**Hand-over note: visit to a plant-hire firm**

They hire equipment to flood-repair, forestry and pipeline crews working where no van can go. They want a four-wheeled electric load carrier without a seat, driven by radio. Hirers will ram posts with it, hose it down and bring it back flat.

**Work**
- 200 units a year.
- Payload 200 kg. Loads up to 1,000 x 600 mm, put in from either end by one person.
- 4 kW rated drive, at least 9 km/h, and 15 km laden on soft tracks per charge.
- Climbs a 20% slope laden, and holds there without power.
- Turns round in a 2 m lane, on grass or dry concrete. Ground clearance 125 mm.
- The driver often can't see it: camera at least 1.2 m up, on a support that takes 150 N sideways from a branch or a hand.

**Fits**
- Trailer bay 1,650 long, 1,600 wide, 1,000 mm high. Empty mass up to 220 kg.
- Their stock quad wheels: 10 x 7 inch rim, 20 x 8 tyre, four M10 studs on a 110 mm circle.
- Their chargers for 51.2 V iron-phosphate batteries (58.4 V, 15 A). Batteries are swapped by hand, so nothing lifted may exceed 15 kg.

**Safety and upkeep**
- IP56.
- A stop button within reach on either side. It must also stop if the radio link fails.
- A dead unit must roll freely after work with one hand tool.
- A failed drive is changed in the yard within an hour.

**Money and making**
Works cost should be about 11,000 euros. We build it ourselves, as welders of farm equipment with a small machine shop. No single part may need tooling above 5,000 euros. The coating oven takes 1.7 x 1.6 x 1.0 m.

**Design reasoning**

**Turning round in a two-metre lane**

I start with the mass. I budget 170 kg, but the pieces I end up with add to about 195 kg, so I size everything for 395 kg laden: 3,875 N, or 970 N a wheel.

Steered axles can't turn round in 2 m without very large lock angles, and they put rods and joints where hirers hit posts. I let the two sides run at different speeds on a rigid frame. The price is scrubbing. With the wheels 554 mm to the side of the centre and 425 mm along from it, each needs friction x 970 N x 425/698 x 0.25 m. That is 62 Nm on loose ground (0.42) and 145 Nm on very grippy concrete (0.98). The slope, with 0.10 rolling resistance, needs 3,875 x (0.196 + 0.098) x 0.25 / 4 = 71 Nm. So each wheel wants more than 71 Nm continuously and 145 Nm briefly.

**A drive inside the wheel**

Chains from two inboard motors would be cheaper in motors, but they run in mud, and one broken chain stops a whole side. I put a 1 kW motor in each wheel, which gives the 4 kW. The motor kit gives 18 Nm rated and 40 Nm peak. Driving directly, 71 Nm would take a stator 71/18 x 40 = 158 mm long, and there are only 188 mm between the bracket and the wheel disc for everything. One planetary stage solves it. A 23-tooth sun drives three fixed-centre planets of 46 teeth, and they drive a 115-tooth ring, 5 to 1. Less 5% loss, the wheel gets 85 Nm rated and 190 Nm peak. At 110 rpm a 500 mm tyre does 10.4 km/h.

A spring-applied 25 Nm brake sits inside the stator and gives 125 Nm at the wheel. The four hold 2,000 N against the slope's 760 N. To free a dead unit, one key with two hexagon ends takes a plug out of the hub's nose and turns the screw behind it by one and a half turns.

The axle stands still. At three times static load it sees 2,910 N at 150 mm from the bracket, or 436 Nm. An M16 bolt pulls its 48 mm collar onto the welded sleeve with 75 kN. The collar's flats leave 814 mm2 of contact, pressed at 92 MPa, while the moment relieves it by 56 MPa, so the joint stays shut. The end bearing takes 1,930 N of the load, 96 mm beyond the step to 25 mm under the rotor. There the hollow 42CrMo4 axle bears about 124 MPa in bending, and at peak torque the planets' reaction adds about 80 MPa in shear. At the spline's 21.1 mm relief they are about 114 and 137 MPa, and the slot for the brake's release pin weakens the axle too. The fatigue of both has to be worked out before the first build. A slotted plate takes the motor's reaction on two flats, and a draw bolt pulls out its play.

The hub housings are 222 mm across. A die-casting tool would break the tooling limit, and turning them from solid wastes most of the billet. I have them sand cast in A356 and machine the seats. The drum's gear and bearing seats are bored in one chucking, so they run true to each other.

**Where the batteries go**

One battery under the floor would eat the clearance or lift the load, and 3 kWh in one case weighs about 25 kg. I use two 30 Ah packs of about 12.5 kg, one in each side pod above the wheels. Amidships the pods reach 35 mm beyond the tyres, so they meet a post alongside first. At the corners the tyres do. Head-on it's the gates and top rails, about 50 mm before the tyres, and I have yet to work out what blow they stand. Moulded pods are out on tooling, so they are laser-cut, folded sheet in a rim of 25 mm square tube.

The isolator keys stand 13 mm outside the pods and the left stop button 9 mm, so a post would knock them if they were bare. Above each, a bow of 16 x 10 mm flat steel is welded to the rim. It stands out 30 mm, and the hand comes in freely from below. On very grippy concrete the tyres can press it against a post with 0.98 x 3,875 = 3,800 N: 3,800 x 90/4 over 267 mm3 is 320 MPa, against a yield of 355. A blow at speed may still bend a bow or dent the rim behind it, which is to be tested. A stump or fence rail whose top lies 600 to 655 mm up passes under the bows and can still reach what they guard.

Each pack feeds its own pod's two controllers, so no power cable crosses the machine. One 12 V and signal cable does, through the side rails and a cross member. Its hole in the rail's inner wall is only 16 mm, because that wall carries the frame's twist. Motor cables drop from sealed sockets in the pod floors through corrugated conduit to the axles. The stop chain runs through both buttons, a watchdog relay and both contactor coils. When it opens, the drives lose power and the brakes close. The relay also drops when the radio link fails.

**The frame and one crate corner**

Aluminium would save weight, but a hire yard can mend steel with any welder. The frame is stock steel tube, sawn, jigged and MIG welded. The side rails are 60 x 40 x 2 in S355, because there are no springs and the wheels' centres stand about 180 mm outboard of the rails' own. Each wheel bracket is two 2 mm cheeks with a band round them. At three times static load the outer cheek takes 2,910 x 207/56 = 10.8 kN round a 48 mm sleeve: 36 MPa on average, and about twice that at the peak.

The floor must stand a quarter of the payload, 490 N, on one crate corner. It has nine cross rods of 10 x 1.5 tube. Spanning the 332 mm from spine to rail they would bear 546 MPa and bend. A 20 x 10 stringer halfway cuts the span to 164 mm: 490 x 164/4 over 74.6 mm3 is 269 MPa, against a yield of 355. A 1.5 mm plate with windows lies on top and lets mud through.

The ends are gates, so one person can load from either end. Two spring bolts hold each gate, and each bolt parks drawn to leave both hands free. Open, a gate's toes bear under the end cross member.

**Seeing over the load**

A fixed mast would fit neither the trailer nor the oven. Mine is a folded sheet box, screwed on after coating, which pivots between two cheeks and is pinned up or down. Its foot is screwed through the deck to a 5 mm plate between the frame tubes. Its head is printed in PA12, since 200 a year don't pay for a mould.

**Putting it together**

The frame is welded first, with a draw wire laid through the cable holes. The brackets are welded apart beforehand, and their sleeves are bored before they join the frame, because welding shrinks the bore. After powder coating come the gates, pod electrics and packs. Each hub is built on the bench: axle, shell, stator and brake, then rotor and sun, and last the cover with the greased gears shut in it. A hub leaves the machine with its wheel off, its motor cable unplugged and the axle, draw and plate bolts undone. Lids, decks and mast come last.

**Checked against the brief**

- Payload 200 kg: met for the floor rods at rest only, by the sum above. At three times static load, as for the axle, it gives 807 MPa against 355, so the rods need a larger section or closer stringers. The thin floor plate and the frame's welds are to be tested.
- Load 1,000 x 600 from either end: met, 1,148 x 690 mm at the floor, and 644 mm between the gate stops.
- 4 kW: met, four of 1 kW. Speed: met, 10.4 km/h.
- Range: to be tested. With 388 N of rolling drag and 70% efficiency, 90% of 3.07 kWh gives about 18 km.
- Slope: met, 71 Nm of 85 rated, and held 2.6 times over. Winding heat is to be tested: I estimate 123 W at rated torque and a rise of about 90 K.
- 2 m lane: met, it sweeps 1.84 m over the tyres. Turning takes 145 Nm of the 190 peak.
- Clearance: met unladen, 139 mm under the hubs' flanges and 160 mm under the brackets. Laden, the tyres may squash by 14 mm, which is to be measured.
- Camera height: met, 1.41 m. The mast's bearer takes 150 N at about 224 MPa, against a yield of 355; the mast, its foot, the pivot and the pin are to be tested.
- Trailer bay: met, 1,452 x 1,454 x 882 mm folded. The width is over the bows that guard the isolator keys and the left stop button, and the bay has 146 mm of width left.
- Mass: about 195 kg against 220, to be weighed. It is 15% over my own budget.
- Wheels: met, four M10 studs on a 110 mm circle. Chargers: met for 58.4 V and 15 A by 60 V, 15 A sockets; the plug's type must be asked of the hirers. 15 kg lift: met for the packs, at 12.5 kg; a hub, lifted to change a drive, is to be weighed.
- IP56: to be tested, with gaskets, lip seals and membrane vents in place.
- Stops on both sides and on link loss: met in the circuit, to be tested on stands.
- Rolling when dead: not yet met with one tool. Each hub has two hexagon sockets, 8 mm in the plug and 5 mm in the screw behind it, which would take two plain keys. So each machine is to come with one key that has an 8 mm and a 5 mm end, which isn't in the model yet.
- Drive change within an hour: to be timed.
- Oven: met, 1,452 x 1,454 x 561 mm with the mast off.
- Cost: not costed, so the 11,000 euros aren't shown until the parts list is priced. Stock tube, folded pods, sand castings, their own wheels and bought motor kits are meant to serve it.
- Tooling: no dies or permanent moulds, but the castings' patterns need a quote against the 5,000 euros.

The weak spot is the rigid frame. I estimate nearly 300 MPa in the rail walls under laden twist with a turn, and small areas at the weld toes may yield. Repeated, that would crack the welds, so thicker rail walls or gussets must be sized for fatigue first. The first frame goes on a twisting rig. The planet bearings have almost no play left once pressed in, and must change to C3 ones. And the folded mast lies over the right lid, so it must be raised to change that pack.

design.py (build123d, millimetres) builds the pieces and their assembly, and ends with product, the parts list, where each made piece names the folder of its shop programs. Its other words: bodies: what moves as one, the first standing still; joins: how the copies of a body hold; joints: a tree, each at 0 in the pose drawn; stops: copies that meet at the end of a range; couples: gears, screws, belts and cables; rolls: how it runs on the floor; springs: their two ends; cables: drawn only; order: each copy with the way it comes from, and how far; show: about six seconds of the product at work; along: threaded on before the wire is fixed; carries: the load of its use; yearly: how many are made in a year; spec: the ratings, loads, sizes and flows of such a product; drives: what moves each axis; tools: tool points with their payload. Part 1 of 4:

FILE: design.py
"""Four-wheeled, skid-steered cargo robot: a barred basket between two battery pods, on four geared hub motors."""

from copy import deepcopy
from math import acos, atan2, cos, degrees, hypot, radians, sin, tan

from build123d import *


# X runs across, Y along, Z up. In the frame, "v" is the distance from the middle toward either end.
SIDES = ENDS = (-1, 1)
CORNERS = [(side, end) for end in ENDS for side in SIDES]
ON_BASE = (Align.CENTER, Align.CENTER, Align.MIN)
HANGING = (Align.CENTER, Align.CENTER, Align.MAX)

# Stock sections: width, height, wall, corner radius; or diameter and wall
RAIL_TUBE = (60, 40, 2, 4)  # its wall carries the overhung wheels and the frame's twist
CROSS_TUBE = (40, 40, 1.5, 3)
TUBE = 25
FRAME_TUBE = (TUBE, TUBE, 1.5, 3)
GATE_LOW_TUBE, GATE_TOP_TUBE = (32, 2), (26.9, 1.5)
BAR_D, FLOOR_ROD_D = 6, 10
FLOOR_TUBE, STRINGER_TUBE = (FLOOR_ROD_D, 1.5), (20, 10, 1, 2)  # the floor rods are hollow, and the stringers stand on edge

# Frame
BASKET_X, RAIL_Z, RAIL_END = 345, 405, 618
RAIL_OUT, RAIL_TOP, RAIL_BOTTOM = BASKET_X + RAIL_TUBE[0], RAIL_Z + RAIL_TUBE[1] / 2, RAIL_Z - RAIL_TUBE[1] / 2
TOP, TOP_END = 680, 726
UNDER_TOP, POST_X = TOP - TUBE, BASKET_X + TUBE / 2
LEAN, HINGE_V = 25, 595
LINK_V, END_CROSS_V, LINK_HOLE_D, LINK_BORE, LINK_P, RAIL_GROMMET_D = 190, 545, 16, 13, 20, 20
CROSS_Y = (-END_CROSS_V, -LINK_V, LINK_V, END_CROSS_V)
MID_SPINE, END_SPINE = 2 * LINK_V - CROSS_TUBE[0], END_CROSS_V - LINK_V - CROSS_TUBE[0]
FLOOR_T, FLOOR_END, FLOOR_STRIP, SPINE_STRIP = 1.5, 574, 290, 62
FLOOR_ROD_LENGTH, FLOOR_ROD_Y = 2 * BASKET_X, (-475, -370, -265, -85, 0, 85, 265, 370, 475)
STRINGER_X, STRINGER_Z = (FLOOR_STRIP + SPINE_STRIP) / 2, RAIL_TOP - FLOOR_ROD_D - STRINGER_TUBE[0] / 2  # under the rods, along the middle of each window
WELD_VENT_D, WELD_VENT_INSET = 3, 20
POST_LENGTH = (UNDER_TOP - RAIL_TOP) / cos(radians(LEAN))
BAR_PITCH, BARS = 47, 5
BAR_AT = [BAR_PITCH * (k + 1) for k in range(BARS)]
SIDE_ROD_Z = [RAIL_Z + a * cos(radians(LEAN)) for a in BAR_AT]
SIDE_ROD_LENGTH = [2 * (HINGE_V + a * sin(radians(LEAN)) - TUBE / 2 / cos(radians(LEAN))) for a in BAR_AT]
UPRIGHT_W, UPRIGHT_T, SLOT = 72, 2, (50, 14)
SIDE_UPRIGHT_X, SIDE_UPRIGHT_Y = BASKET_X + 5, (-320, 0, 320)

# Corner brackets
AXLE_V, AXLE_Z = 425, 250
CHEEK_T, BAND_T, BAND_R = 2, 2, 8
CHEEK_IN, HUB_X = BASKET_X + 1, RAIL_OUT - 1
BRACKET_EDGE = [(RAIL_END - AXLE_V, RAIL_TOP - AXLE_Z), (RAIL_END - AXLE_V, 10), (80, -88), (-65, -88), (-115, RAIL_BOTTOM - AXLE_Z)]
SLEEVE_D, SLEEVE_LENGTH, AXLE_D, AXLE_WASHER_T = 48, 80, 30, 10
PLATE_T, PLATE_BOLTS, PLATE_SLOT, CRUSH_TUBE = 8, ((-55, -20), (55, -20)), (14, 11), (16, 2.5)
DRAW_Z, DRAW_V, LUG, TAB_LENGTH = 26, 60, 20, 58
DRAW_X, PLATE_TOP, FORK_T = HUB_X + PLATE_T + LUG / 2, DRAW_Z + 16, 3

# Gates. "a" runs up the gate from its hinge, "f" stands out of its face.
GATE_HALF, GATE_HEIGHT, GATE_OPENS = BASKET_X - 4, 271, 90
GATE_POST_X, GATE_UPRIGHT_X, GATE_STOP_A = GATE_HALF - TUBE / 2, 151, 211
GATE_POST_FROM, GATE_POST_TO, GATE_STOP_W, GATE_STOP_T, GATE_STOP_X = 11.5, GATE_HEIGHT - 7.5, 40, 2.5, BASKET_X - 3
SLOT_AT = [65 + BAR_PITCH * k for k in range(4)]
TOE_AT, TOE_TOP, TOE_LENGTH, TOE_ANGLE, TOE_T, TOE_W, GUSSET_X = -11.5, 6, 23, 60, 4, 64, 20
PIVOT_D, PIVOT_LENGTH, PIVOT_BORE, PIVOT_BEARING, PLUG_LENGTH, PLUG_PROUD, SHIM_T = 12, 40, 12.5, 28, 24, 1, 2
HINGE_SLEEVE_D, HINGE_RECESS_D = 24, 19.5
BOLT_D, BOLT_BORE, BOLT_F, BOLT_LOOP, BOLT_THROW, BOLT_PARKS, BOLT_NOTCH = 8, 9.5, -36, 28, 20, 17, (3, 2)
BOLT_TURN_X, BOLT_TIP_X, BOLT_TAIL_X = 250, 359, 320
BOLT_BRACKET_X, BOLT_BRACKET, BOLT_BRACKET_T = 300, (76, 24, 61), 2
BOLT_ROOM, CROSS_PIN_D, BOLT_WASHER_T = BOLT_BRACKET[0] / 2 - BOLT_BRACKET_T, 3, 1.6
BOLT_PINS = ((BOLT_BRACKET_X + BOLT_ROOM - CROSS_PIN_D / 2, 0), (BOLT_BRACKET_X - BOLT_ROOM + BOLT_THROW + CROSS_PIN_D / 2, -BOLT_LOOP))
BOLT_NOTCH_X = BOLT_BRACKET_X - BOLT_BRACKET[0] / 2 + BOLT_PARKS + BOLT_NOTCH[0] / 2
SPRING_D, SPRING_WIRE, SPRING_FREE, SPRING_LENGTH = 11.5, 1, 90, 2 * BOLT_ROOM - CROSS_PIN_D - BOLT_WASHER_T

# Pods. "p" runs outward from the top rail's outer face.
POD_X, POD_WIDTH, POD_ANGLE = BASKET_X + TUBE, 327, 42
TUB_T, TUB_R, TUB_Z, SKIRT_ANGLE, SKIRT_INSET = 1.2, 2, 602, 65, 3.5
POD_FLOOR = TUB_Z + TUB_T
WELL_P, WELL_V, WELL_Z, WELL_T, BULKHEAD_T = (30, 246), 163, 519, 1.5, 2
LEDGE_T, LEDGE_W, CROSS_BAR, GASKET_T, GASKET_FITTED, RIB_Y, RIB = 3, 18, 34, 6, 4, 100, (12, 2)
SEAM_V, SEAM_GAP, COVER_Z, DECK_T, LID_T = 180, 2, TOP - 2, 2.5, 1.5
DECK_TOP, LEDGE_TOP, POD_MIDDLE = COVER_Z + DECK_T, COVER_Z - GASKET_FITTED, (POD_WIDTH - TUBE) / 2
DECK_BOSS, FOOT_BOSS = (4, 10, 8, GASKET_FITTED, 10), (6, 14, 12, GASKET_FITTED + LEDGE_T, 15)  # thread, head, shank, height of the head, length
BEARER_V, BEARER_T, BEARER_HOLE_D, COUNTERSINK_D = (354, 450), 5, 22, 7.5  # countersinks for M4 to DIN 965
LID_HINGE_P, LID_HINGE_Z, LID_HINGE_Y, KNUCKLE, LID_OPENS = POD_WIDTH - TUBE - 3.25, TOP + 2, (-110, 110), 25, 190
KNUCKLE_D, SOCKET_D, LID_PIN_D, LID_PIN = 10, 9, 5, 14
LATCH_Y, LATCH_PLATE, LATCH_SCREWS, LATCH_BOSS_D, CAM_REACH, CAM_RAMP = 120, (146, 44, 2), (-65, 65), 24, 56, (12, 2.5)
LID_SEAL_W, LID_SEAL_WALL, LID_SEAL_P, LID_SEAL_V = 7, 1.2, (10, 288), 171
HANDLE_V, HANDLE_P, HANDLE_T, HANDLE_W = 350, POD_WIDTH - TUBE / 2, 4, 22
HANDLE_PATH = [(0, 0), (24, 37), (164, 37), (164, 0)]
BOW_T, BOW_W, BOW_OUT, BOW_HALF = 10, 16, 30, 40
BOW_Z = UNDER_TOP + BOW_W / 2  # low on the pod's rail, so that the open lid clears it

# Mast. Its frame stands on the pivot, with Z along the front face.
MAST_X, MAST_Y, MAST_Z, MAST_LEAN, MAST_FOLDS = 468, -412, 724, 9, 90
MAST_W, MAST_T, MAST_R, MAST_LENGTH, MAST_TOP_DEPTH, MAST_BACK_FROM = 54, 1.5, 38, 656, 42, 48
MAST_BAYS, CHORD, RUNG = (45, 135, 310, 485, 630), 9, 14
FOOT_T, FOOT_CHEEK_T, FOOT_WASHER_T, FOOT_Y = 4, 3, 1, (-50, 80)
FOOT_TOP, FOOT_INSIDE = DECK_TOP + FOOT_T, MAST_W / 2 + FOOT_WASHER_T
MAST_HEEL = (FOOT_TOP - MAST_Z + MAST_R * sin(radians(MAST_LEAN))) / cos(radians(MAST_LEAN))
MAST_TAPER = degrees(atan2(2 * MAST_R - MAST_TOP_DEPTH, MAST_LENGTH))
MAST_SLEEVE, LOCK_PIN_D, LOCK_BORE, LOCK_IN_MAST = (16, 2.9), 10, 10.5, (25, 32)
FOOT_SCREWS, MAST_CABLE_Y, BUFFER_Y, BUFFER = ((-14, -22), (14, -22), (-17, 48), (17, 48)), 20, 67, (20, 14)
HEAD_X, HEAD_Y, HEAD_H, HEAD_WALL = (-72, 50), (-52, 18), 22, 3
HEAD_GASKET_T, HEAD_RIM, SMA_D = 1.5, HEAD_H - 1, 6.35  # antenna sockets are SMA, 1/4-36
HEAD_BOX, HEAD_BLOCK, HEAD_SPIGOT = ((-72, -29), (-46, 14), 48), ((-8, 30), -32, 25), 26
HEAD_SCREWS = [(x, y) for x in (HEAD_X[0] + 6, HEAD_X[1] - 6) for y in (HEAD_Y[0] + 6, HEAD_Y[1] - 6)]
CAMERA_AT, CAMERA_TILT, CAMERA_SIZE, LENS_D = (11, 23, 10.5), MAST_LEAN + 13, (19, 19, 11), 9  # on the cover; it looks 13 degrees under the horizon
ANTENNA_AT, MAST_SCREWS, HEAD_GLAND_Y, HEAD_NUT_FLATS = (-14, 13), ((-24, -14), (-10, -14)), -17, 17
RECEIVER_SCREWS, RECEIVER_Z, SENDER_AT = (-52, -36), 12, (-43, -26)

# Wheels: a stock 10 x 7 inch ATV rim with 5 + 2 inch offset, and a 20 x 8 inch tyre, which measures 216 on it
WHEEL_X, TYRE_R, TYRE_HALF, LUG_H, CHEVRONS = 554, 250, 108, 12, 15
BEAD_R, WELL_R, RIM_HALF, DISC_Z, DISC_T = 127, 110, 89, 38, 3
STUD_R, STUDS, STUD_HOLE_D, PILOT_D = 55, 4, 12, 70  # ATV wheel face: four M10 x 1.25 on a 110 circle
CHEVRON = [(0, -56), (20, -12), (48, 26), (80, 44), (112, 48), (112, 70), (76, 68), (40, 52), (14, 22), (0, -2)]
SHOULDER_BLOCK = [(42, -24), (62, -22), (84, -8), (112, -2), (112, 28), (80, 24), (54, 4)]

# Hub drive: stations along the axle, outward from the bracket's face
COLLAR_D, FLATS, COLLAR_Z, NECK_D, MAIN_SEAT_D, RELEASE_SEAT_D, ROTOR_SEAT_D, END_SEAT_D = 48, 40, 10, 41, 35, 27, 25, 20
SEAL_SLEEVE_Z, SHELL_Z, MAIN_BEARING_Z, JOINT_Z, WEB_Z, STATOR_Z, BRAKE_Z, RELEASE_Z = 33, 36, 45, 52, 78, 80, 86, 92
ROTOR_Z, ROTOR_BEARING_Z, SUN_Z, PARTITION_Z, RING_Z, GEAR_Z, PLANET_CARRIER_Z, END_BEARING_Z = 103, (104, 127), 136, 138, 149, 150, 164, 193
MAIN_BEARING, END_BEARING, ROTOR_BEARING, PLANET_BEARING = (35, 62, 14), (20, 47, 14), (25, 37, 7), (12, 32, 10)  # 6007, 6204, 6805, 6201
MAIN_CLIP_Z, MAIN_CLIP_T = MAIN_BEARING_Z + MAIN_BEARING[2], 1.5
CARRIER_Z, MAGNET_Z, WHEEL_Z = MAIN_CLIP_Z + MAIN_CLIP_T, STATOR_Z - 2, WHEEL_X - HUB_X + DISC_Z
SEAL, GEAR_SEAL, GRIP, PIN_GRIP, SLIP = (40, 52, 7), (65, 80, 7), 0.02, 0.05, 0.04
# The outer rings turn, in aluminium that outgrows them by 0.01 mm a metre and kelvin: they stay tight to 90 C, and have inner play to suit.
# The inner rings stand, and slide on.
MAIN_GRIP, END_GRIP, ROTOR_GRIP, G6 = 0.045, 0.035, 0.03, 0.01
CABLE_GROOVE, KEY, KEY_DEPTH, KEY_Z = (10, 7.5, 13, 76), (8, 7, 22), 4, 73  # key to DIN 6885 A
SET_SCREW_Z, SET_SCREW, DOG, DOG_SEAT = 68, (6, 12), (4, 3), (4.5, 4)  # dog point to ISO 4028
SPLINE_MODULE, SPLINE_TEETH, SPLINE_PLAY, RELIEF_Z, RELIEF_R = 0.8, 29, 0.03, (148, 157), 4
RELEASE_PIN, RELEASE_FLAT, RELEASE_TRAVEL, RELEASE_BORE, RELEASE_SCREW, RELEASE_WASHER_T, HUB_PLUG_D = (10, 33), 4, 1.5, 10, (6, 120), 1.6, 16
STATOR, MAGNETS, POLES, BRAKE = (118, 160, 40), (161.4, 176, 44), 28, (60, 106, 29)
BRAKE_SCREW_R, BRAKE_LEAD_AT, ROTOR_HUB_D, ROTOR_FLATS, SUN_SCREW_R = 44, 150, 50, 45, 25
HALL_Z, HALL_T, HALL_R, HALL_SECTOR, HALL_SCREW_R, HALL_SCREW_AT = STATOR_Z - 10, 1.6, (46, 86), (14, 74), 52, (24, 64)
MODULE, SUN_TEETH, PLANET_TEETH, GEAR_WIDTH, BACKLASH, PLANETS = 1.5, 23, 46, 12, 0.12, 3
RING_TEETH, PLANET_R = SUN_TEETH + 2 * PLANET_TEETH, MODULE * (SUN_TEETH + PLANET_TEETH) / 2
RING_D, RING_SCREW_R, RING_SCREWS, GEAR_CASE_D, DRUM_D, FLANGE_D, COVER_SCREW_R, COVER_SCREWS = 196, 93.5, 6, 179, 204, 222, 105, 6
BLEND_R = 4

# What the pods hold, at (p, u). The left pod is the right one turned half round: u is Y in the right pod, and -Y in the left
BATTERY, BATTERY_P, PAD_T, PAD_FITTED, BATTERY_PLUG, BATTERY_PLUG_AT = (207, 320, 130), sum(WELL_P) / 2, 6, 4, (42, 40, 38), (261, -125, 635)
BATTERY_Z, PAD_V, LINER, LINER_Z = WELL_Z + WELL_T + PAD_FITTED, 100, (160, 40, 2), 572
BAIL, BAIL_U, BAIL_PIN_D = (136, 60, 8), 32, 5
STRAP_Z, STRAP_POSTS, STRAP_T = BATTERY_Z + BATTERY[2] + PAD_FITTED, (24, 252), 3
CONTROLLER, CONTROLLER_AT, CONTROLLER_SCREWS = (70, 130, 45), (43, 345), [(x, y) for x in (-24, 24) for y in (-52, 52)]
FUSE, FUSE_AT, FUSE_SCREWS, POLE_Z = (36, 100, 36), (276, 0), ((0, -35), (0, 35)), 625
BLOCK, BLOCK_AT, BLOCK_SCREWS = (70, 84, 44), (130, 235), ((-24, -30), (24, 30))
CONTACTOR_AT, CONTACTOR_SCREWS = (225, 255), ((-18, 0), (18, 0))
CONVERTER, CONVERTER_AT, CONVERTER_SCREWS = (100, 76, 18), (160, 370), ((-38, 0), (38, 0))
BOARD, BOARD_AT, BOARD_SCREWS, DAMPER_H = (100, 76, 1.6), (180, -303), [(x, y) for x in (-45, 45) for y in (-33, 33)], 10
PLUG_AT, PLUG_H = {"bus": (-42, 15), "stop": (-42, -12), "power": (-27, 31), "link": (-6, 31), "head": (20, -31)}, 10
PLUG_WAYS = {"bus": 3, "power": 4, "stop": 5, "link": 6, "head": 7}  # no two alike, so each lead fits its own header only
PLUG_TURN = {"bus": 270, "power": 0, "stop": 90, "link": 0, "head": 0}
BOARD_Z = POD_FLOOR + DAMPER_H
MOTOR_SOCKET_AT, MOTOR_SOCKET_D, MOTOR_PLUG_END, GLAND_D, GLAND_LENGTH, CONDUIT_SOCKET = (19, 490), 20, 55, 16, 25, 15
FLAT_SEAL_T, FLAT_SEAL_FITTED = 1, 0.8
VENT_D, VENT_AT = 12, (20, 190)  # at (p, Y), inboard of the tyres' spray
PANEL_Z, PANEL_HOLE_D, ISOLATOR_U, CHARGE_U, STOP_U, DECK_STOP_AT = 627, 22, 135, -215, -72, (266, 216)  # 22 mm panel holes to IEC 60947-5-1
CONDUIT_D, CONDUIT_ROOT, CONDUIT_BORE, CONDUIT_PITCH, MOTOR_CABLE_D, MOTOR_CABLE_R, CABLE_DROP, LINK_CABLE_D = 16, 13.4, 11.8, 8, 8, 27, 13, 8


# ---------------------------------------------------------------- Sketches and places that several pieces share

def sind(angle):
    return sin(radians(angle))


def cosd(angle):
    return cos(radians(angle))


def tand(angle):
    return tan(radians(angle))


def polar(r, angle):
    return (r * cosd(angle), r * sind(angle))


def around(r, count, start=0):
    return [polar(r, start + 360 * k / count) for k in range(count)]


def outline(corners, plane=Plane.XY):
    """A polygon; a third number rounds that corner."""
    with BuildSketch(plane) as sketch:
        Polygon(*[c[:2] for c in corners], align=None)
        for corner in corners:
            if len(corner) > 2:
                fillet(sketch.vertices().sort_by_distance((*corner[:2], 0))[0], corner[2])
    return sketch.sketch


def rounded(corners, r):
    return [(*c[:2], r) for c in corners]


def span(x, y, r=None):
    """The corners of a rectangle between two x and two y."""
    corners = [(x[0], y[0]), (x[1], y[0]), (x[1], y[1]), (x[0], y[1])]
    return rounded(corners, r) if r else corners


def strip(path, t, r):
    """The section of sheet bent along path, with its thickness t to the left and the inside radius r."""
    ways = [degrees(atan2(b[1] - a[1], b[0] - a[0])) for a, b in zip(path, path[1:])]
    face, back = [], []
    for (x, y), before, after in zip(path, [ways[0], *ways], [*ways, ways[-1]]):
        turn = (after - before + 180) % 360 - 180
        dx, dy = polar(t / cosd(turn / 2), before + turn / 2 + 90)
        face.append((x, y, r + t * (turn > 0)) if turn else (x, y))
        back.append((x + dx, y + dy, r + t * (turn < 0)) if turn else (x + dx, y + dy))
    return face + back[::-1]


def chamfered(profile):
    """A turned profile of (diameter, z) corners, in which a third number chamfers that corner, as (radius, z)."""
    points, out = [(c[0] / 2, c[1]) for c in profile], []
    for k, (corner, (r, z)) in enumerate(zip(profile, points)):
        for r2, z2 in (points[k - 1], points[(k + 1) % len(points)]) if len(corner) > 2 else ():
            share = corner[2] / hypot(r2 - r, z2 - z)
            out.append((r + (r2 - r) * share, z + (z2 - z) * share))
        if len(corner) == 2:
            out.append((r, z))
    return out


def half_section(profile, blends=()):
    """The corners in blends are rounded, as a casting wants."""
    return outline([(r, z, BLEND_R) if (2 * r, z) in blends else (r, z) for r, z in chamfered(profile)], Plane.XZ)


def ring_section(bore, outside, z0, z1):
    return half_section([(bore, z0), (outside, z0), (outside, z1), (bore, z1)])


def tube_section(section):
    """A box tube of four numbers, a round tube of two or a rod of one."""
    with BuildSketch() as sketch:
        if len(section) == 4:
            w, h, wall, r = section
            RectangleRounded(w, h, r)
            RectangleRounded(w - 2 * wall, h - 2 * wall, r - wall, mode=Mode.SUBTRACT)
        else:
            Circle(section[0] / 2)
            if len(section) == 2:
                Circle(section[0] / 2 - section[1], mode=Mode.SUBTRACT)
    return sketch.sketch


def sawn(section, length, start=0, end=0):
    """A length of stock along Z, about its middle, with mitred ends."""
    with BuildPart() as stock:
        extrude(tube_section(section), length / 2 + section[0], both=True)
        for way, mitre, keep in ((-1, start, Keep.TOP), (1, end, Keep.BOTTOM)):
            split(bisect_by=Plane((0, 0, way * length / 2), z_dir=(-sind(mitre), 0, cosd(mitre))), keep=keep)
    return stock.part


def turned(profile):
    with BuildPart() as piece:
        revolve(half_section(profile), Axis.Z)
    return piece.part


def holes(points, d, depth=None, plane=Plane.XY):
    """Holes in the piece that is being built: right through, or so deep under the plane."""
    with Locations(plane), Locations(*points):
        if depth:
            Cylinder(d / 2, depth, align=HANGING, mode=Mode.SUBTRACT)
        else:
            Cylinder(d / 2, 400, mode=Mode.SUBTRACT)


def boss(at, way, d, length, mode=Mode.ADD):
    """A round boss on the piece that is being built."""
    with Locations(Plane(at, z_dir=way)):
        Cylinder(d / 2, length, align=ON_BASE, mode=mode)


def lying(origin, x, y):
    """The place of a flat piece, by its X and Y."""
    return Location(Plane(origin, x_dir=x, z_dir=Vector(x).cross(Vector(y))))


def along(origin, z, x=None):
    """The place of a long or round piece, by its Z."""
    return Location(Plane(origin, x_dir=x, z_dir=z))


def point(place, *xyz):
    return tuple((place * Pos(*xyz)).position)


def way(place, *xyz):
    return tuple(Vector(point(place, *xyz)) - place.position)


def bends(corners, r):
    """A run through corners with bends of radius r: a point and its heading at each end, and at the start, middle and end of each bend."""
    corners = [Vector(c) for c in corners]
    ways = [(b - a).normalized() for a, b in zip(corners, corners[1:])]
    run = [(corners[0], ways[0])]
    for corner, before, after in zip(corners[1:], ways, ways[1:]):
        half = acos(before.dot(after)) / 2
        middle = corner + (after - before).normalized() * r * (1 / cos(half) - 1)
        run += [(corner - before * r * tan(half), before), (middle, (before + after).normalized()), (corner + after * r * tan(half), after)]
    return [*run, (corners[-1], ways[-1])]


def hub(corner, z=0):
    """A hub's frame: Z outward along the axle from the bracket's face, Y up."""
    side, end = corner
    return along((side * (HUB_X + z), end * AXLE_V, AXLE_Z), (side, 0, 0), (0, side, 0))


def gate(end):
    """A gate's frame: X along the hinge, Y up the gate, Z out of its face."""
    return lying((0, end * HINGE_V, RAIL_Z), (-end, 0, 0), (0, end * sind(LEAN), cosd(LEAN)))


def on_gate(corner, x, a, f):
    side, end = corner
    return point(gate(end), -side * end * x, a, f)


def in_pod(side, p, y, z):
    return (side * (POD_X + p), y, z)


def pod(side, z):
    """A pod's frame: X outward, Z up."""
    return lying(in_pod(side, 0, 0, z), (side, 0, 0), (0, side, 0))


def pod_edge(p, inset):
    """The v of a line that runs so far inside the pod's slanted edge."""
    return TOP_END - p / tand(POD_ANGLE) - inset / sind(POD_ANGLE)


def pod_plan(inner, inset):
    outer = POD_WIDTH - inset
    return [(inner, -pod_edge(inner, inset)), (outer, -pod_edge(outer, inset)), (outer, pod_edge(outer, inset)), (inner, pod_edge(inner, inset))]


def pod_end(inner, inset, v, r):
    """The corners of a pod's end beyond v."""
    return rounded([(inner, v), (POD_WIDTH - inset, v), *pod_plan(inner, inset)[2:]], r)


def skirt(side, u):
    """A frame on the outside of a long skirt, between the wheels: X along the pod, Z outward."""
    inset = SKIRT_INSET + (UNDER_TOP - PANEL_Z) / tand(SKIRT_ANGLE) - TUB_T / sind(SKIRT_ANGLE)
    return pod(side, PANEL_Z) * along((POD_WIDTH - inset, u, 0), (sind(SKIRT_ANGLE), 0, -cosd(SKIRT_ANGLE)), (0, 1, 0))


def mast_back(s):
    """The y of the mast's back edge, s above the pivot."""
    return MAST_R - s * tand(MAST_TAPER)


MAST = Location((MAST_X, MAST_Y, MAST_Z), (MAST_LEAN, 0, 0))
HEAD = MAST * Pos(0, 0, MAST_LENGTH)
LOCK_PIN_AT, LOCK_PIN_FOLDED = (point(Rot(MAST_LEAN - fold, 0, 0), 0, *LOCK_IN_MAST)[1:] for fold in (0, MAST_FOLDS))
FOOT_IN_POD = (MAST_X - POD_X, -MAST_Y)
BOLT_HOLE = on_gate((1, 1), 0, GATE_HEIGHT, BOLT_F)[1:]
DECK_SCREWS = [(p, SEAM_V + 8) for p in (45, POD_MIDDLE, 2 * POD_MIDDLE - 45)] + [(9, 420), (2 * POD_MIDDLE - 9, 300)] + [(p, pod_edge(p, TUBE + 9)) for p in (25, 165)]
DIAGONAL_LENGTH, POD_RAIL_LENGTH = HANDLE_P / sind(POD_ANGLE), 2 * pod_edge(HANDLE_P, TUBE / 2)


# ---------------------------------------------------------------- Frame

LINK_IN_RAIL = POD_X + LINK_P - (BASKET_X + RAIL_OUT) / 2


def make_side_rail():
    with BuildPart() as rail:
        add(sawn(RAIL_TUBE, 2 * RAIL_END))
        holes([(0, -HINGE_V), (0, HINGE_V)], HINGE_SLEEVE_D, plane=Plane.YZ)
        # The link cable comes in from above and turns into a cross member; the hole under it is a drain.
        # The inner wall carries the frame's twist, so its hole is small; a draw wire is laid through it before welding
        holes([(LINK_IN_RAIL, -LINK_V)], RAIL_GROMMET_D, plane=Plane.XZ)
        boss((-RAIL_TUBE[0] / 2, 0, -LINK_V), (1, 0, 0), LINK_HOLE_D, 2 * RAIL_TUBE[2], Mode.SUBTRACT)
    return rail.part


def make_cross_member():
    return sawn(CROSS_TUBE, 2 * BASKET_X)


def make_middle_spine():
    return sawn(FRAME_TUBE, MID_SPINE)


def make_end_spine():
    return sawn(FRAME_TUBE, END_SPINE)


def vented(section, length):
    """A tube that is welded shut at both ends. X is up, and a hole underneath vents and drains it."""
    with BuildPart() as tube:
        add(sawn(section, length))
        holes([(0, length / 2 - WELD_VENT_INSET)], WELD_VENT_D, section[0], Plane.YZ)
    return tube.part


def make_middle_stringer():
    return vented(STRINGER_TUBE, MID_SPINE)


def make_end_stringer():
    return vented(STRINGER_TUBE, END_SPINE)


def make_floor_rod():
    return vented(FLOOR_TUBE, FLOOR_ROD_LENGTH)


def make_floor_plate():
    near, far, gusset = LINK_V + CROSS_TUBE[0] / 2, END_CROSS_V - CROSS_TUBE[0] / 2, 370
    end_window = rounded([(SPINE_STRIP, near), (FLOOR_STRIP, near), (FLOOR_STRIP, gusset), (255, far), (72, far), (85, 490), (SPINE_STRIP, 430)], 10)
    with BuildPart() as floor:
        with BuildSketch():
            RectangleRounded(2 * BASKET_X + 4, 2 * FLOOR_END, 4)
            for side, end in CORNERS:
                add(outline([(side * x, end * y, r) for x, y, r in end_window]), mode=Mode.SUBTRACT)
                with Locations((side * 310, end * 425), (side * 330, end * 440)):
                    Circle(5, mode=Mode.SUBTRACT)
            with GridLocations(FLOOR_STRIP + SPINE_STRIP, 0, 2, 1):
                RectangleRounded(FLOOR_STRIP - SPINE_STRIP, MID_SPINE, 10, mode=Mode.SUBTRACT)
        extrude(amount=FLOOR_T)
    return floor.part


def make_corner_post():
    return sawn(FRAME_TUBE, POST_LENGTH, LEAN, LEAN)


def make_top_rail():
    with BuildPart() as rail:
        add(sawn(FRAME_TUBE, 2 * TOP_END))
        # The gate bolts shoot into the wall that faces the basket.
        holes([(BOLT_HOLE[1] - TOP + TUBE / 2, end * BOLT_HOLE[0]) for end in ENDS], BOLT_BORE, TUBE / 2, Plane.YZ)
    return rail.part


def side_rod(k):
    return sawn((BAR_D,), SIDE_ROD_LENGTH[k], -LEAN, LEAN)


def make_side_rod_a():
    return side_rod(0)


def make_side_rod_b():
    return side_rod(1)


def make_side_rod_c():
    return side_rod(2)


def make_side_rod_d():
    return side_rod(3)


def make_side_rod_e():
    return side_rod(4)


def make_side_upright():
    with BuildPart() as upright:
        with BuildSketch():
            Rectangle(UPRIGHT_W, UNDER_TOP - RAIL_TOP, align=(Align.CENTER, Align.MIN))
            with Locations(*[(0, (low + high) / 2 - RAIL_TOP) for low, high in zip(SIDE_ROD_Z, SIDE_ROD_Z[1:])]):
                SlotOverall(*SLOT, mode=Mode.SUBTRACT)
        extrude(amount=UPRIGHT_T / 2, both=True)
    return upright.part


def make_gate_stop():
    with BuildPart() as stop:
        with BuildSketch():
            RectangleRounded(GATE_STOP_W, 24, 3)
        extrude(amount=GATE_STOP_T / 2, both=True)
    return stop.part


HINGE_SLEEVE_PROFILE = [
    (PIVOT_BORE, 0, 0.5), (HINGE_SLEEVE_D - 0.1, 0, 0.5), (HINGE_SLEEVE_D - 0.1, RAIL_TUBE[0], 0.5), (HINGE_RECESS_D, RAIL_TUBE[0]), (HINGE_RECESS_D, PIVOT_BEARING), (PIVOT_BORE, PIVOT_BEARING)]


def make_hinge_sleeve():
    """It lies in both walls of the rail. Its bore is short and its recess deep, so the welded frame may be 3 mm off and a degree askew"""
    return turned(HINGE_SLEEVE_PROFILE)


def make_bracket_cheek():
    nose, *lower, tail = BRACKET_EDGE
    with BuildPart() as cheek:
        extrude(outline([(nose[0], tail[1]), *rounded(lower, BAND_R), tail]), CHEEK_T / 2, both=True)
        holes([(0, 0)], SLEEVE_D + 0.3)
        holes(PLATE_BOLTS, 11)
    return cheek.part


def make_bracket_band():
    *front, tail = BRACKET_EDGE
    with BuildPart() as band:
        extrude(outline(strip([*front, (tail[0] + 0.15, tail[1] - 0.55)], BAND_T, BAND_R)), RAIL_TUBE[0] / 2, both=True)
    return band.part


AXLE_SLEEVE_PROFILE = [(AXLE_D, 0, 1), (SLEEVE_D, 0, 1.5), (SLEEVE_D, SLEEVE_LENGTH, 0.5), (AXLE_D, SLEEVE_LENGTH, 1)]


def make_axle_sleeve():
    return turned(AXLE_SLEEVE_PROFILE)


CRUSH_LENGTH = HUB_X - CHEEK_IN - 2 * CHEEK_T


def make_crush_tube():
    return sawn(CRUSH_TUBE, CRUSH_LENGTH)


TAB_MITRE, TAB_HOLE = -40, TAB_LENGTH / 2 - LUG / 2


def make_draw_tab():
    with BuildPart() as tab:
        slope = LUG / 2 * tand(TAB_MITRE)
        extrude(outline([(-LUG / 2, -TAB_LENGTH / 2 - slope), (LUG / 2, -TAB_LENGTH / 2 + slope), (LUG / 2, TAB_LENGTH / 2), (-LUG / 2, TAB_LENGTH / 2)], Plane.XZ), LUG / 2, both=True)
        holes([(0, TAB_HOLE)], 11, plane=Plane.YZ)
    return tab.part


# ---------------------------------------------------------------- Pods

def make_pod_diagonal():
    return sawn(FRAME_TUBE, DIAGONAL_LENGTH, POD_ANGLE - 90, POD_ANGLE / 2)


def make_pod_rail():
    return sawn(FRAME_TUBE, POD_RAIL_LENGTH, -POD_ANGLE / 2, POD_ANGLE / 2)


def make_handle():
    with BuildPart() as handle:
        extrude(outline(strip(HANDLE_PATH, HANDLE_T, 8)), HANDLE_W / 2, both=True)
    return handle.part


def make_switch_bow():
    """Stands out past an isolator's key or the left stop button, and above it, so that the hand comes in from below"""
    inside = BOW_OUT - BOW_T
    with BuildPart() as bow:
        extrude(outline(strip([(-BOW_HALF, 0), (-BOW_HALF, inside), (BOW_HALF, inside), (BOW_HALF, 0)], BOW_T, BOW_T)), BOW_W / 2, both=True)
    return bow.part


def shifted(points, at, flip=1):
    return [(at[0] + x, at[1] + flip * y) for x, y in points]


UNIT_SCREWS = [
    *[at for end in ENDS for at in shifted(CONTROLLER_SCREWS, (CONTROLLER_AT[0], end * CONTROLLER_AT[1]))],
    *shifted(FUSE_SCREWS, FUSE_AT), *shifted(BLOCK_SCREWS, BLOCK_AT), *shifted(CONTACTOR_SCREWS, CONTACTOR_AT)]


def tub(side, floor_holes, panel_holes):
    """A pod's tray: three skirts fold up from its floor, and their corners are welded shut."""
    depth, angle = UNDER_TOP - POD_FLOOR, SKIRT_ANGLE
    plan = pod_plan(TUB_T, SKIRT_INSET + depth / tand(SKIRT_ANGLE) + TUB_R * tand(SKIRT_ANGLE / 2))
    edges = [(Vector(*a, 0), Vector(*b, 0)) for a, b in zip(plan, plan[1:] + plan[:1])]
    ways = [(b - a).normalized() for a, b in edges]
    flare = lambda k, h: TUB_R * tand(angle / 2) + h / tand(angle) if k in range(3) else 0

    def mitre(k, other, h):
        turn, gap = ways[k].get_angle(ways[other]), 0.4 if other in range(3) else 0.05  # room to fold, but tight against the wall
        return (flare(other, h) - flare(k, h) * cosd(turn) - gap) / sind(turn)

    cut = [(UNIT_SCREWS, 5.5), ([(MOTOR_SOCKET_AT[0], end * MOTOR_SOCKET_AT[1]) for end in ENDS], MOTOR_SOCKET_D + 0.3), ([(LINK_P, -side * LINK_V)], GLAND_D + 0.3),
           ([(VENT_AT[0], side * VENT_AT[1])], VENT_D + 0.3), *floor_holes]
    with BuildPart() as tray:
        with BuildSketch():
            add(outline(plan))
            add(outline(span((WELL_P[0] + WELL_T, WELL_P[1] - WELL_T), (-WELL_V, WELL_V))), mode=Mode.SUBTRACT)
            for points, d in cut:
                with Locations(*points):
                    Circle(d / 2, mode=Mode.SUBTRACT)
        extrude(amount=TUB_T)
        for k, ((start, stop), heading) in enumerate(zip(edges[:3], ways)):
            length, outward, up = (stop - start).length, heading.cross(Vector(0, 0, 1)), Vector(0, 0, 1)
            centre = start + up * (TUB_T + TUB_R)
            revolve(outline(span((0, length), (0, TUB_T)), Plane(start, x_dir=heading, z_dir=outward)), Axis(centre, -heading), angle)
            inward, rise = up * cosd(angle) - outward * sind(angle), TUB_R * (1 - cosd(angle))
            flat = lambda h: (h - rise) / sind(angle)
            wall = [(0, 0), (length, 0), *[(length + mitre(k, k + 1, h), flat(h)) for h in (rise + 3, depth)], *[(-mitre(k, k - 1, h), flat(h)) for h in (depth, rise + 3)]]
            extrude(outline(wall, Plane(centre - inward * TUB_R, x_dir=heading, z_dir=-inward)), TUB_T)
        for u in (ISOLATOR_U, CHARGE_U, *panel_holes):
            holes([(0, 0)], PANEL_HOLE_D + 0.3, 4, Plane(pod(side, TUB_Z).inverse() * skirt(side, u)).offset(1))
    return tray.part


def make_left_tub():
    return tub(-1, [], [STOP_U])


def make_right_tub():
    return tub(1, [(shifted(BOARD_SCREWS, BOARD_AT), 3.4), (shifted(CONVERTER_SCREWS, CONVERTER_AT), 5.5)], [])


def make_pod_wall():
    """Closes the tray toward the basket, and laps the top rail."""
    height = UNDER_TOP - TUB_Z
    low, high = (pod_edge(TUB_T, SKIRT_INSET + h / tand(SKIRT_ANGLE) - TUB_T / sind(SKIRT_ANGLE)) for h in (height, 0))
    half = [(low, 0), (high, height), (high - 45, height), (high - 52, height + 7)]
    with BuildPart() as wall:
        extrude(outline([*half, *[(-v, h) for v, h in half[::-1]]]), TUB_T / 2, both=True)
    return wall.part


def make_battery_well():
    half, depth = (WELL_P[1] - WELL_P[0]) / 2, TUB_Z - WELL_Z
    with BuildPart() as well:
        extrude(outline(strip([(-half, depth), (-half, 0), (half, 0), (half, depth)], WELL_T, 2), Plane.XZ), WELL_V, both=True)
    return well.part


def make_bulkhead():
    """Closes an end of the battery well, and props the pod on the side rail."""
    top, knee = TUB_Z - RAIL_TOP, WELL_Z - RAIL_TOP - 3
    with BuildPart() as bulkhead:
        extrude(outline([(4, 0), (30, 0), (45, knee, 60), (WELL_P[1] + 3, knee, 5), (WELL_P[1] + 3, top), (4, top)]), BULKHEAD_T / 2, both=True)
    return bulkhead.part


DECK_OPENING, GASKET_EDGE, GASKET_HOLE_D = pod_end(LEDGE_W, TUBE + LEDGE_W, SEAM_V + CROSS_BAR / 2, 5), pod_end(1, TUBE + 1, SEAM_V - SEAM_GAP / 2, 1.5), DECK_BOSS[1] + 0.2


def make_ledge():
    """The frame that the decks and the lid shut on"""
    with BuildPart() as ledge:
        with BuildSketch():
            add(outline(rounded(pod_plan(0, TUBE), 1.5)))
            add(outline(span((LEDGE_W, 2 * POD_MIDDLE - LEDGE_W), (CROSS_BAR / 2 - SEAM_V, SEAM_V - CROSS_BAR / 2), 5)), mode=Mode.SUBTRACT)
            for end in ENDS:
                add(outline([(p, end * v, r) for p, v, r in DECK_OPENING]), mode=Mode.SUBTRACT)
        extrude(amount=LEDGE_T)
        holes([(p, end * v) for end in ENDS for p, v in DECK_SCREWS], DECK_BOSS[2] + 0.3)
    return ledge.part


def boss_profile(size, head, shank, height, length):
    """A blind, tapped weld boss. A cover is screwed down hard on its head, which sets the gasket's squeeze, and no water follows the thread in."""
    floor = height - length + 1.5
    return [(0, height - length), (shank, height - length, 0.5), (shank, 0), (head, 0), (head, height, 0.3), (size, height), (size, floor), (0, floor)]


DECK_BOSS_PROFILE, FOOT_BOSS_PROFILE = boss_profile(*DECK_BOSS), boss_profile(*FOOT_BOSS)


def make_deck_boss():
    return turned(DECK_BOSS_PROFILE)


def make_foot_boss():
    return turned(FOOT_BOSS_PROFILE)


def make_mast_bearer():
    """Carries the mast from the top rail to the pod's diagonal, under the deck"""
    reach = [(TOP_END - v - TUBE / sind(POD_ANGLE)) * tand(POD_ANGLE) for v in BEARER_V]
    with BuildPart() as bearer:
        extrude(outline([(0, BEARER_V[0]), *zip(reach, BEARER_V), (0, BEARER_V[1])]), BEARER_T / 2, both=True)
        holes(shifted(FOOT_SCREWS, FOOT_IN_POD, -1), FOOT_BOSS[2] + 0.3)
        holes(shifted([(0, MAST_CABLE_Y)], FOOT_IN_POD, -1), BEARER_HOLE_D)
        holes([at for at in DECK_SCREWS if BEARER_V[0] < at[1] < BEARER_V[1]], DECK_BOSS[1])
    return bearer.part


def make_gasket():  # drawn as cut; a deck presses it a third flat
    with BuildPart() as gasket:
        with BuildSketch():
            add(outline(GASKET_EDGE))
            add(outline(DECK_OPENING), mode=Mode.SUBTRACT)
        extrude(amount=GASKET_T / 2, both=True)
        holes(DECK_SCREWS, GASKET_HOLE_D)
    return gasket.part


def make_lid_seal():
    """A hollow D, 6 high as sold, drawn as the lid presses it. That takes 100 N in all, which is 0.6 Nm on the bail of each latch"""
    half, height = LID_SEAL_W / 2, GASKET_FITTED + 0.4
    with BuildPart() as seal:
        with BuildSketch(Plane.XZ) as section:
            with Locations((LID_SEAL_P[0], 0)):
                add(outline([(-half, 0), (half, 0), (half, height, 2.5), (-half, height, 2.5)]))
            with Locations((LID_SEAL_P[0], height / 2)):
                SlotOverall(LID_SEAL_W - 2 * LID_SEAL_WALL, height - 2 * LID_SEAL_WALL, mode=Mode.SUBTRACT)
        sweep(section.sketch, outline(span(LID_SEAL_P, (-LID_SEAL_V, LID_SEAL_V), 12)).wire())
    return seal.part


def deck(hand, more_holes=()):
    handed = lambda points: [(p, hand * v, *more) for p, v, *more in points]
    with BuildPart() as plate:
        extrude(outline(handed(pod_end(SEAM_GAP, TUBE + SEAM_GAP, SEAM_V + SEAM_GAP / 2, 2))), DECK_T, dir=(0, 0, 1))
        with Locations(Plane.XY.offset(DECK_T)), Locations(*handed(DECK_SCREWS)):
            CounterSinkHole(2.25, COUNTERSINK_D / 2, DECK_T, 90)
        for points, d in more_holes:
            holes(handed(points), d)
    return plate.part


def make_deck_a():
    return deck(1)


def make_deck_b():
    return deck(-1)


def make_stop_deck():
    return deck(1, [([DECK_STOP_AT], PANEL_HOLE_D + 0.3)])


def make_mast_deck():
    return deck(-1, ((shifted(FOOT_SCREWS, FOOT_IN_POD, -1), 6.6), (shifted([(0, MAST_CABLE_Y)], FOOT_IN_POD, -1), 12)))


def make_lid_rib():
    """Stiffens the lid, so that its free edge presses the seal"""
    half = POD_MIDDLE - LEDGE_W - 4
    with BuildPart() as rib:
        extrude(outline([(-half, 0), (-half, -RIB[0], 6), (half, -RIB[0], 6), (half, 0)]), RIB[1] / 2, both=True)
    return rib.part

def make_lid():
    edge = LID_HINGE_P - 2
    with BuildPart() as lid:
        with BuildSketch():
            add(outline(span((SEAM_GAP, edge), (SEAM_GAP / 2 - SEAM_V, SEAM_V - SEAM_GAP / 2), 2)))
            for y in LID_HINGE_Y:  # a seat for the socket, and room for the knuckle as the lid slides on
                seat = LID_HINGE_P - (SOCKET_D ** 2 / 4 - (LID_HINGE_Z - COVER_Z - LID_T) ** 2) ** 0.5
                add(outline([(edge, y + KNUCKLE + 1), (seat, y + KNUCKLE + 1), (seat, y), (edge - 4, y), (edge - 4, y - KNUCKLE - LID_PIN - 4), (edge, y - KNUCKLE - LID_PIN - 4)]), mode=Mode.SUBTRACT)
            with Locations(*[(POD_MIDDLE, end * LATCH_Y) for end in ENDS]):  # a keyhole lets each latch in with its cam
                Circle(LATCH_BOSS_D / 2 + 0.3, mode=Mode.SUBTRACT)
                RectangleRounded(2 * CAM_REACH + 3, 18, 2, mode=Mode.SUBTRACT)
                with Locations(*[(x, 0) for x in LATCH_SCREWS]):
                    Circle(2.7, mode=Mode.SUBTRACT)
        extrude(amount=LID_T)
    return lid.part


LID_HINGE_PIN_PROFILE = [(0, -KNUCKLE), (KNUCKLE_D, -KNUCKLE, 2), (KNUCKLE_D, 0, 0.3), (LID_PIN_D - 0.1, 0), (LID_PIN_D - 0.1, LID_PIN, 0.8), (0, LID_PIN)]
LID_HINGE_SOCKET_PROFILE = [(LID_PIN_D + 0.1, 0, 0.4), (SOCKET_D, 0, 0.3), (SOCKET_D, KNUCKLE - 0.2, 2), (0, KNUCKLE - 0.2), (0, LID_PIN + 3), (LID_PIN_D + 0.1, LID_PIN + 2.1)]


def make_lid_hinge_pin():
    return turned(LID_HINGE_PIN_PROFILE)


def make_lid_hinge_socket():
    return turned(LID_HINGE_SOCKET_PROFILE)


def make_latch_plate():
    length, width, t = LATCH_PLATE
    with BuildPart() as plate:
        with BuildSketch():
            SlotOverall(length, 26)
            RectangleRounded(length - 36, width, 8)
        extrude(amount=t)
        with Locations(*[(x, 0, t) for x in (-48, 48)]):
            Box(16, 30, 6, align=ON_BASE)
        chamfer(plate.edges().group_by(Axis.Z)[-1], 2.5)
        Cylinder(LATCH_BOSS_D / 2, COVER_Z + LID_T - LEDGE_TOP + LEDGE_T - 0.2, align=HANGING)
        holes([(0, 0)], 12.1)
        holes([(x, 0) for x in LATCH_SCREWS], 4.5)
    return plate.part


def make_latch_cam():
    """The latch's moving part: spindle, folded bail, and the cam that turns under the ledge."""
    t, cam_top = LATCH_PLATE[2], LEDGE_TOP - LEDGE_T - COVER_Z - LID_T
    with BuildPart() as cam:
        with BuildSketch(Plane.XY.offset(t + 0.1)):
            with Locations((0, 14)):
                RectangleRounded(50, 40, 9)
            with Locations((0, 18)):
                RectangleRounded(40, 22, 4, mode=Mode.SUBTRACT)
            Circle(11)
        extrude(amount=5)
        boss((0, 0, cam_top), (0, 0, 1), 12, t + 1 - cam_top)
        # Its long, flat tip draws the lid down on the seal over 40 degrees of turn.
        extrude(outline([(-8, cam_top - 5), (8, cam_top - 5), (8, cam_top - 3), (2, cam_top), (-2, cam_top), (-8, cam_top - 3)], Plane.XZ.offset(10)), -10 - CAM_REACH)
        extrude(outline([(CAM_REACH - CAM_RAMP[0], cam_top), (CAM_REACH, cam_top - CAM_RAMP[1]), (CAM_REACH, cam_top)], Plane.YZ), 8, both=True, mode=Mode.SUBTRACT)
    return cam.part


# ---------------------------------------------------------------- Gates

def make_gate_low_rail():
    return sawn(GATE_LOW_TUBE, 2 * GATE_HALF)


def make_gate_top_rail():
    return sawn(GATE_TOP_TUBE, 2 * GATE_HALF)


def make_gate_post():
    with BuildPart() as post:
        extrude(Plane.XY.offset(GATE_POST_FROM) * tube_section(FRAME_TUBE), GATE_POST_TO - GATE_POST_FROM)
        holes([(0, 0)], GATE_LOW_TUBE[0], plane=Plane.XZ)
        holes([(0, GATE_HEIGHT)], GATE_TOP_TUBE[0], plane=Plane.XZ)
    return post.part


GATE_ROD_LENGTH = 2 * GATE_POST_X - TUBE


def make_gate_rod():
    return sawn((BAR_D,), GATE_ROD_LENGTH)


def on_toe(s):
    """The point (a, f) on the toe's bearing face, so far beyond its bend."""
    return shifted([polar(s, 180 - TOE_ANGLE)], (TOE_AT, GATE_LOW_TUBE[0] / 2))[0]


TOE_SECTION = strip([on_toe(TOE_LENGTH), on_toe(0), (TOE_TOP, GATE_LOW_TUBE[0] / 2)], TOE_T, TOE_T)


def make_gate_toe():
    """Carries an upright on past the low rail, and stops the open gate under the end cross member."""
    with BuildPart() as toe:
        extrude(outline(TOE_SECTION, Plane.YZ), TOE_W / 2, both=True)
    return toe.part


def make_toe_gusset():
    """Two tie each toe to the low rail, to within 5 mm of where it bears"""
    tip, back = on_toe(13), GATE_LOW_TUBE[0] / 2
    with BuildPart() as gusset:
        with BuildSketch():
            add(outline([tip, (tip[0] - 2.5, tip[1] - 1.5), (-25, 2, 10), (-14, -12), (-9, -9), (-8, back + 2), (TOE_AT, back + 3)]))
            add(outline(TOE_SECTION), mode=Mode.SUBTRACT)
            Circle(back, mode=Mode.SUBTRACT)
        extrude(amount=TOE_T / 2, both=True)
    return gusset.part


def make_gate_upright():
    """A slotted channel."""
    half, back, low, high, r = UPRIGHT_W / 2, GATE_LOW_TUBE[0] / 2, GATE_LOW_TUBE[0] / 2, GATE_HEIGHT - GATE_TOP_TUBE[0] / 2, 2
    face = back + UPRIGHT_T
    with BuildPart() as upright:
        extrude(outline(strip([(half, -9), (half, face), (-half, face), (-half, -9)], UPRIGHT_T, r), Plane.XZ.offset(-high)), high - low)
        extrude(outline(span((-TOE_W / 2, TOE_W / 2), (TOE_TOP, high + 4)), Plane.XY.offset(back)), UPRIGHT_T)
        with BuildSketch(Plane.XY.offset(back)):
            with Locations(*[(0, a) for a in SLOT_AT]):
                SlotOverall(*SLOT)
        extrude(amount=UPRIGHT_T, mode=Mode.SUBTRACT)
        holes([(a, 0) for a in BAR_AT], BAR_D + 0.3, plane=Plane.YZ)
    return upright.part


PLUG_D = GATE_LOW_TUBE[0] - 2 * GATE_LOW_TUBE[1] - 0.2
GATE_PLUG_PROFILE = [(10, 0, 0.5), (PLUG_D, 0, 1), (PLUG_D, PLUG_LENGTH, 0.5), (10, PLUG_LENGTH, 0.5)]


def make_gate_plug():
    return turned(GATE_PLUG_PROFILE)


def make_hinge_shim():  # picked to leave a millimetre of play
    return washer(PIVOT_D + 1, HINGE_SLEEVE_D, SHIM_T)


def make_bolt_bracket():
    length, width, depth = BOLT_BRACKET
    hole = -BOLT_F - GATE_TOP_TUBE[0] / 2
    with BuildPart() as bracket:
        extrude(outline(strip([(-length / 2, depth), (-length / 2, 0), (length / 2, 0), (length / 2, depth)], BOLT_BRACKET_T, 2), Plane.XZ), width / 2, both=True)
        fillet(bracket.edges().filter_by(Axis.X).group_by(Axis.Z)[-1], 6)
        holes([(0, hole)], BOLT_D + 0.4, plane=Plane.YZ)
        with Locations((0, 0, hole + BOLT_LOOP)):  # the short leg's notch drops onto the edge of a square hole
            Box(length, BOLT_D + 0.4, BOLT_D + 0.4, mode=Mode.SUBTRACT)
    return bracket.part


def make_gate_bolt():
    """A hairpin of rod: the long leg is the bolt, the loop is its grip, and the short one guides it and parks it drawn by a notch."""
    tip, tail = BOLT_TIP_X - BOLT_TURN_X, BOLT_TAIL_X - BOLT_TURN_X
    with BuildPart() as bolt:
        with BuildLine():
            Line((tip, 0), (0, 0))
            ThreePointArc((0, 0), (-BOLT_LOOP / 2, -BOLT_LOOP / 2), (0, -BOLT_LOOP))
            Line((0, -BOLT_LOOP), (tail, -BOLT_LOOP))
        with BuildSketch(Plane.YZ.offset(tip)):
            Circle(BOLT_D / 2)
        sweep()
        chamfer([e for face in bolt.faces().filter_by(GeomType.PLANE) for e in face.edges()], 1)
        holes([(x - BOLT_TURN_X, y) for x, y in BOLT_PINS], CROSS_PIN_D)
        with Locations(*[(BOLT_NOTCH_X - BOLT_TURN_X, -BOLT_LOOP, side * (BOLT_D - BOLT_NOTCH[1]) / 2) for side in SIDES]):
            Box(BOLT_NOTCH[0], BOLT_D, BOLT_NOTCH[1], mode=Mode.SUBTRACT)
    return bolt.part


def make_bolt_spring():
    with BuildPart() as spring:
        extrude(tube_section((SPRING_D, SPRING_WIRE)), SPRING_LENGTH)
    return spring.part


# ---------------------------------------------------------------- Mast

def mast_side(fore, aft):
    """A tapered side, cut as a truss, that stands so far behind the front face and before the back one. Its heel rests on the foot, and its round back lets it fold."""
    front, relief = -MAST_R, MAST_BACK_FROM - 3
    with BuildSketch(Plane.YZ) as side:
        add(outline([(front + fore, MAST_HEEL), (front + 12, MAST_HEEL), (0, front), (mast_back(front), front, MAST_R - 3), (mast_back(relief), relief), (mast_back(relief) - 4, relief),
                     *[(mast_back(s) - inset, s) for s, inset in ((MAST_BACK_FROM, 4), (MAST_BACK_FROM, aft), (MAST_LENGTH, aft))], (front + fore, MAST_LENGTH)]))
        for low, high in zip(MAST_BAYS, MAST_BAYS[1:]):
            low, high, near = low + RUNG / 2, high - RUNG / 2, front + CHORD
            far = lambda s: mast_back(s) - CHORD + 1
            add(outline(rounded([(near, low + 12), (far(high) - 4, high), (near, high)], 1.5)), mode=Mode.SUBTRACT)
            add(outline(rounded([(near + 4, low), (far(low), low), (far(high - 12), high - 12)], 1.5)), mode=Mode.SUBTRACT)
        Circle(MAST_SLEEVE[0] / 2 + 0.1, mode=Mode.SUBTRACT)
        with Locations(LOCK_IN_MAST):
            Circle(LOCK_BORE / 2, mode=Mode.SUBTRACT)
    return side.sketch


def make_mast():
    """The front and the left side; with the back, which carries the right side, it is welded to a box."""
    half = MAST_W / 2
    with BuildPart() as mast:
        extrude(outline(strip([(-half, MAST_R), (-half, -MAST_R), (half, -MAST_R)], MAST_T, MAST_T), Plane.XY.offset(-MAST_R)), MAST_LENGTH + MAST_R)
        extrude(mast_side(0, MAST_T), MAST_W, both=True, mode=Mode.INTERSECT)
    return mast.part


MAST_BACK = Plane((0, mast_back(MAST_BACK_FROM), MAST_BACK_FROM), x_dir=(1, 0, 0), z_dir=(0, -sind(MAST_TAPER), cosd(MAST_TAPER)))


def make_mast_back():
    half, side = MAST_W / 2, mast_side(MAST_T, 0)
    with BuildPart() as back:
        extrude(outline(strip([(half, -2 * MAST_R), (half, 0), (-half, 0)], MAST_T, MAST_T), MAST_BACK.offset(-1)), MAST_LENGTH)
        extrude(outline(span((half - MAST_T, half), (-MAST_R, MAST_R + 3)), Plane.XY.offset(MAST_BACK_FROM)), -MAST_BACK_FROM - MAST_R)
        extrude(side, MAST_W, both=True, mode=Mode.INTERSECT)
        holes([(y, MAST_LENGTH + z) for y, z in MAST_SCREWS], 4, 5, Plane.YZ.offset(half + 1))
    return back.part


def make_mast_sleeve():
    return sawn(MAST_SLEEVE, MAST_W)


def make_mast_foot():
    half = FOOT_INSIDE + FOOT_CHEEK_T + 1
    with BuildPart() as plate:
        extrude(outline(span((-half, half), FOOT_Y, 2)), FOOT_T)
        holes(FOOT_SCREWS, 6.6)
        holes([(0, MAST_CABLE_Y)], 12)
    return plate.part


def make_foot_cheek():
    """The lock pin has one hole for the raised mast and one for the folded."""
    base, (pin_y, pin_z) = FOOT_TOP - MAST_Z, LOCK_PIN_AT
    with BuildPart() as cheek:
        extrude(outline([(FOOT_Y[0] + 2, base), (FOOT_Y[1] - 2, base), (pin_y + 36, pin_z + 14, 20), (pin_y - 14, pin_z + 14, 16), (FOOT_Y[0] + 2, base + 20, 6)]), FOOT_CHEEK_T / 2, both=True)
        holes([(0, 0)], 10.3)
        holes([LOCK_PIN_AT, LOCK_PIN_FOLDED], LOCK_BORE)
    return cheek.part


def star_knob(d, height):
    with BuildPart() as knob:
        Cylinder(10, height / 2, align=ON_BASE)
        with BuildSketch(Plane.XY.offset(height / 3)):
            Circle(d / 2)
            with PolarLocations(d * 0.62, 6):
                Circle(d / 5, mode=Mode.SUBTRACT)
        extrude(amount=height * 2 / 3)
        chamfer(knob.faces().sort_by(Axis.Z)[-1].edges(), 1.5)
    return knob.part


def make_mast_knob():
    with BuildPart() as knob:
        add(star_knob(40, 18))
        Cylinder(5, 75, align=HANGING)
    return knob.part


def make_mast_nut():
    with BuildPart() as nut:
        add(star_knob(30, 18))
        holes([(0, 0)], 10, 15, Plane.XY.offset(15))
    return nut.part


def make_friction_washer():
    return washer(10.5, 30, FOOT_WASHER_T)


LOCK_GRIP = 2 * (FOOT_INSIDE + FOOT_CHEEK_T)


def make_lock_pin():
    return turned([(0, -LOCK_GRIP - 10), (LOCK_PIN_D, -LOCK_GRIP - 10, 1), (LOCK_PIN_D, 0), (16, 0, 1), (16, 9, 2), (6, 9), (6, 12, 1), (0, 12)])


def make_mast_buffer():
    return turned([(0, -BUFFER[1]), (0.84 * BUFFER[0], -BUFFER[1]), (BUFFER[0], 0), (0, 0)])


def within(x, y, wall):
    return (x[0] + wall, x[1] - wall), (y[0] + wall, y[1] - wall)
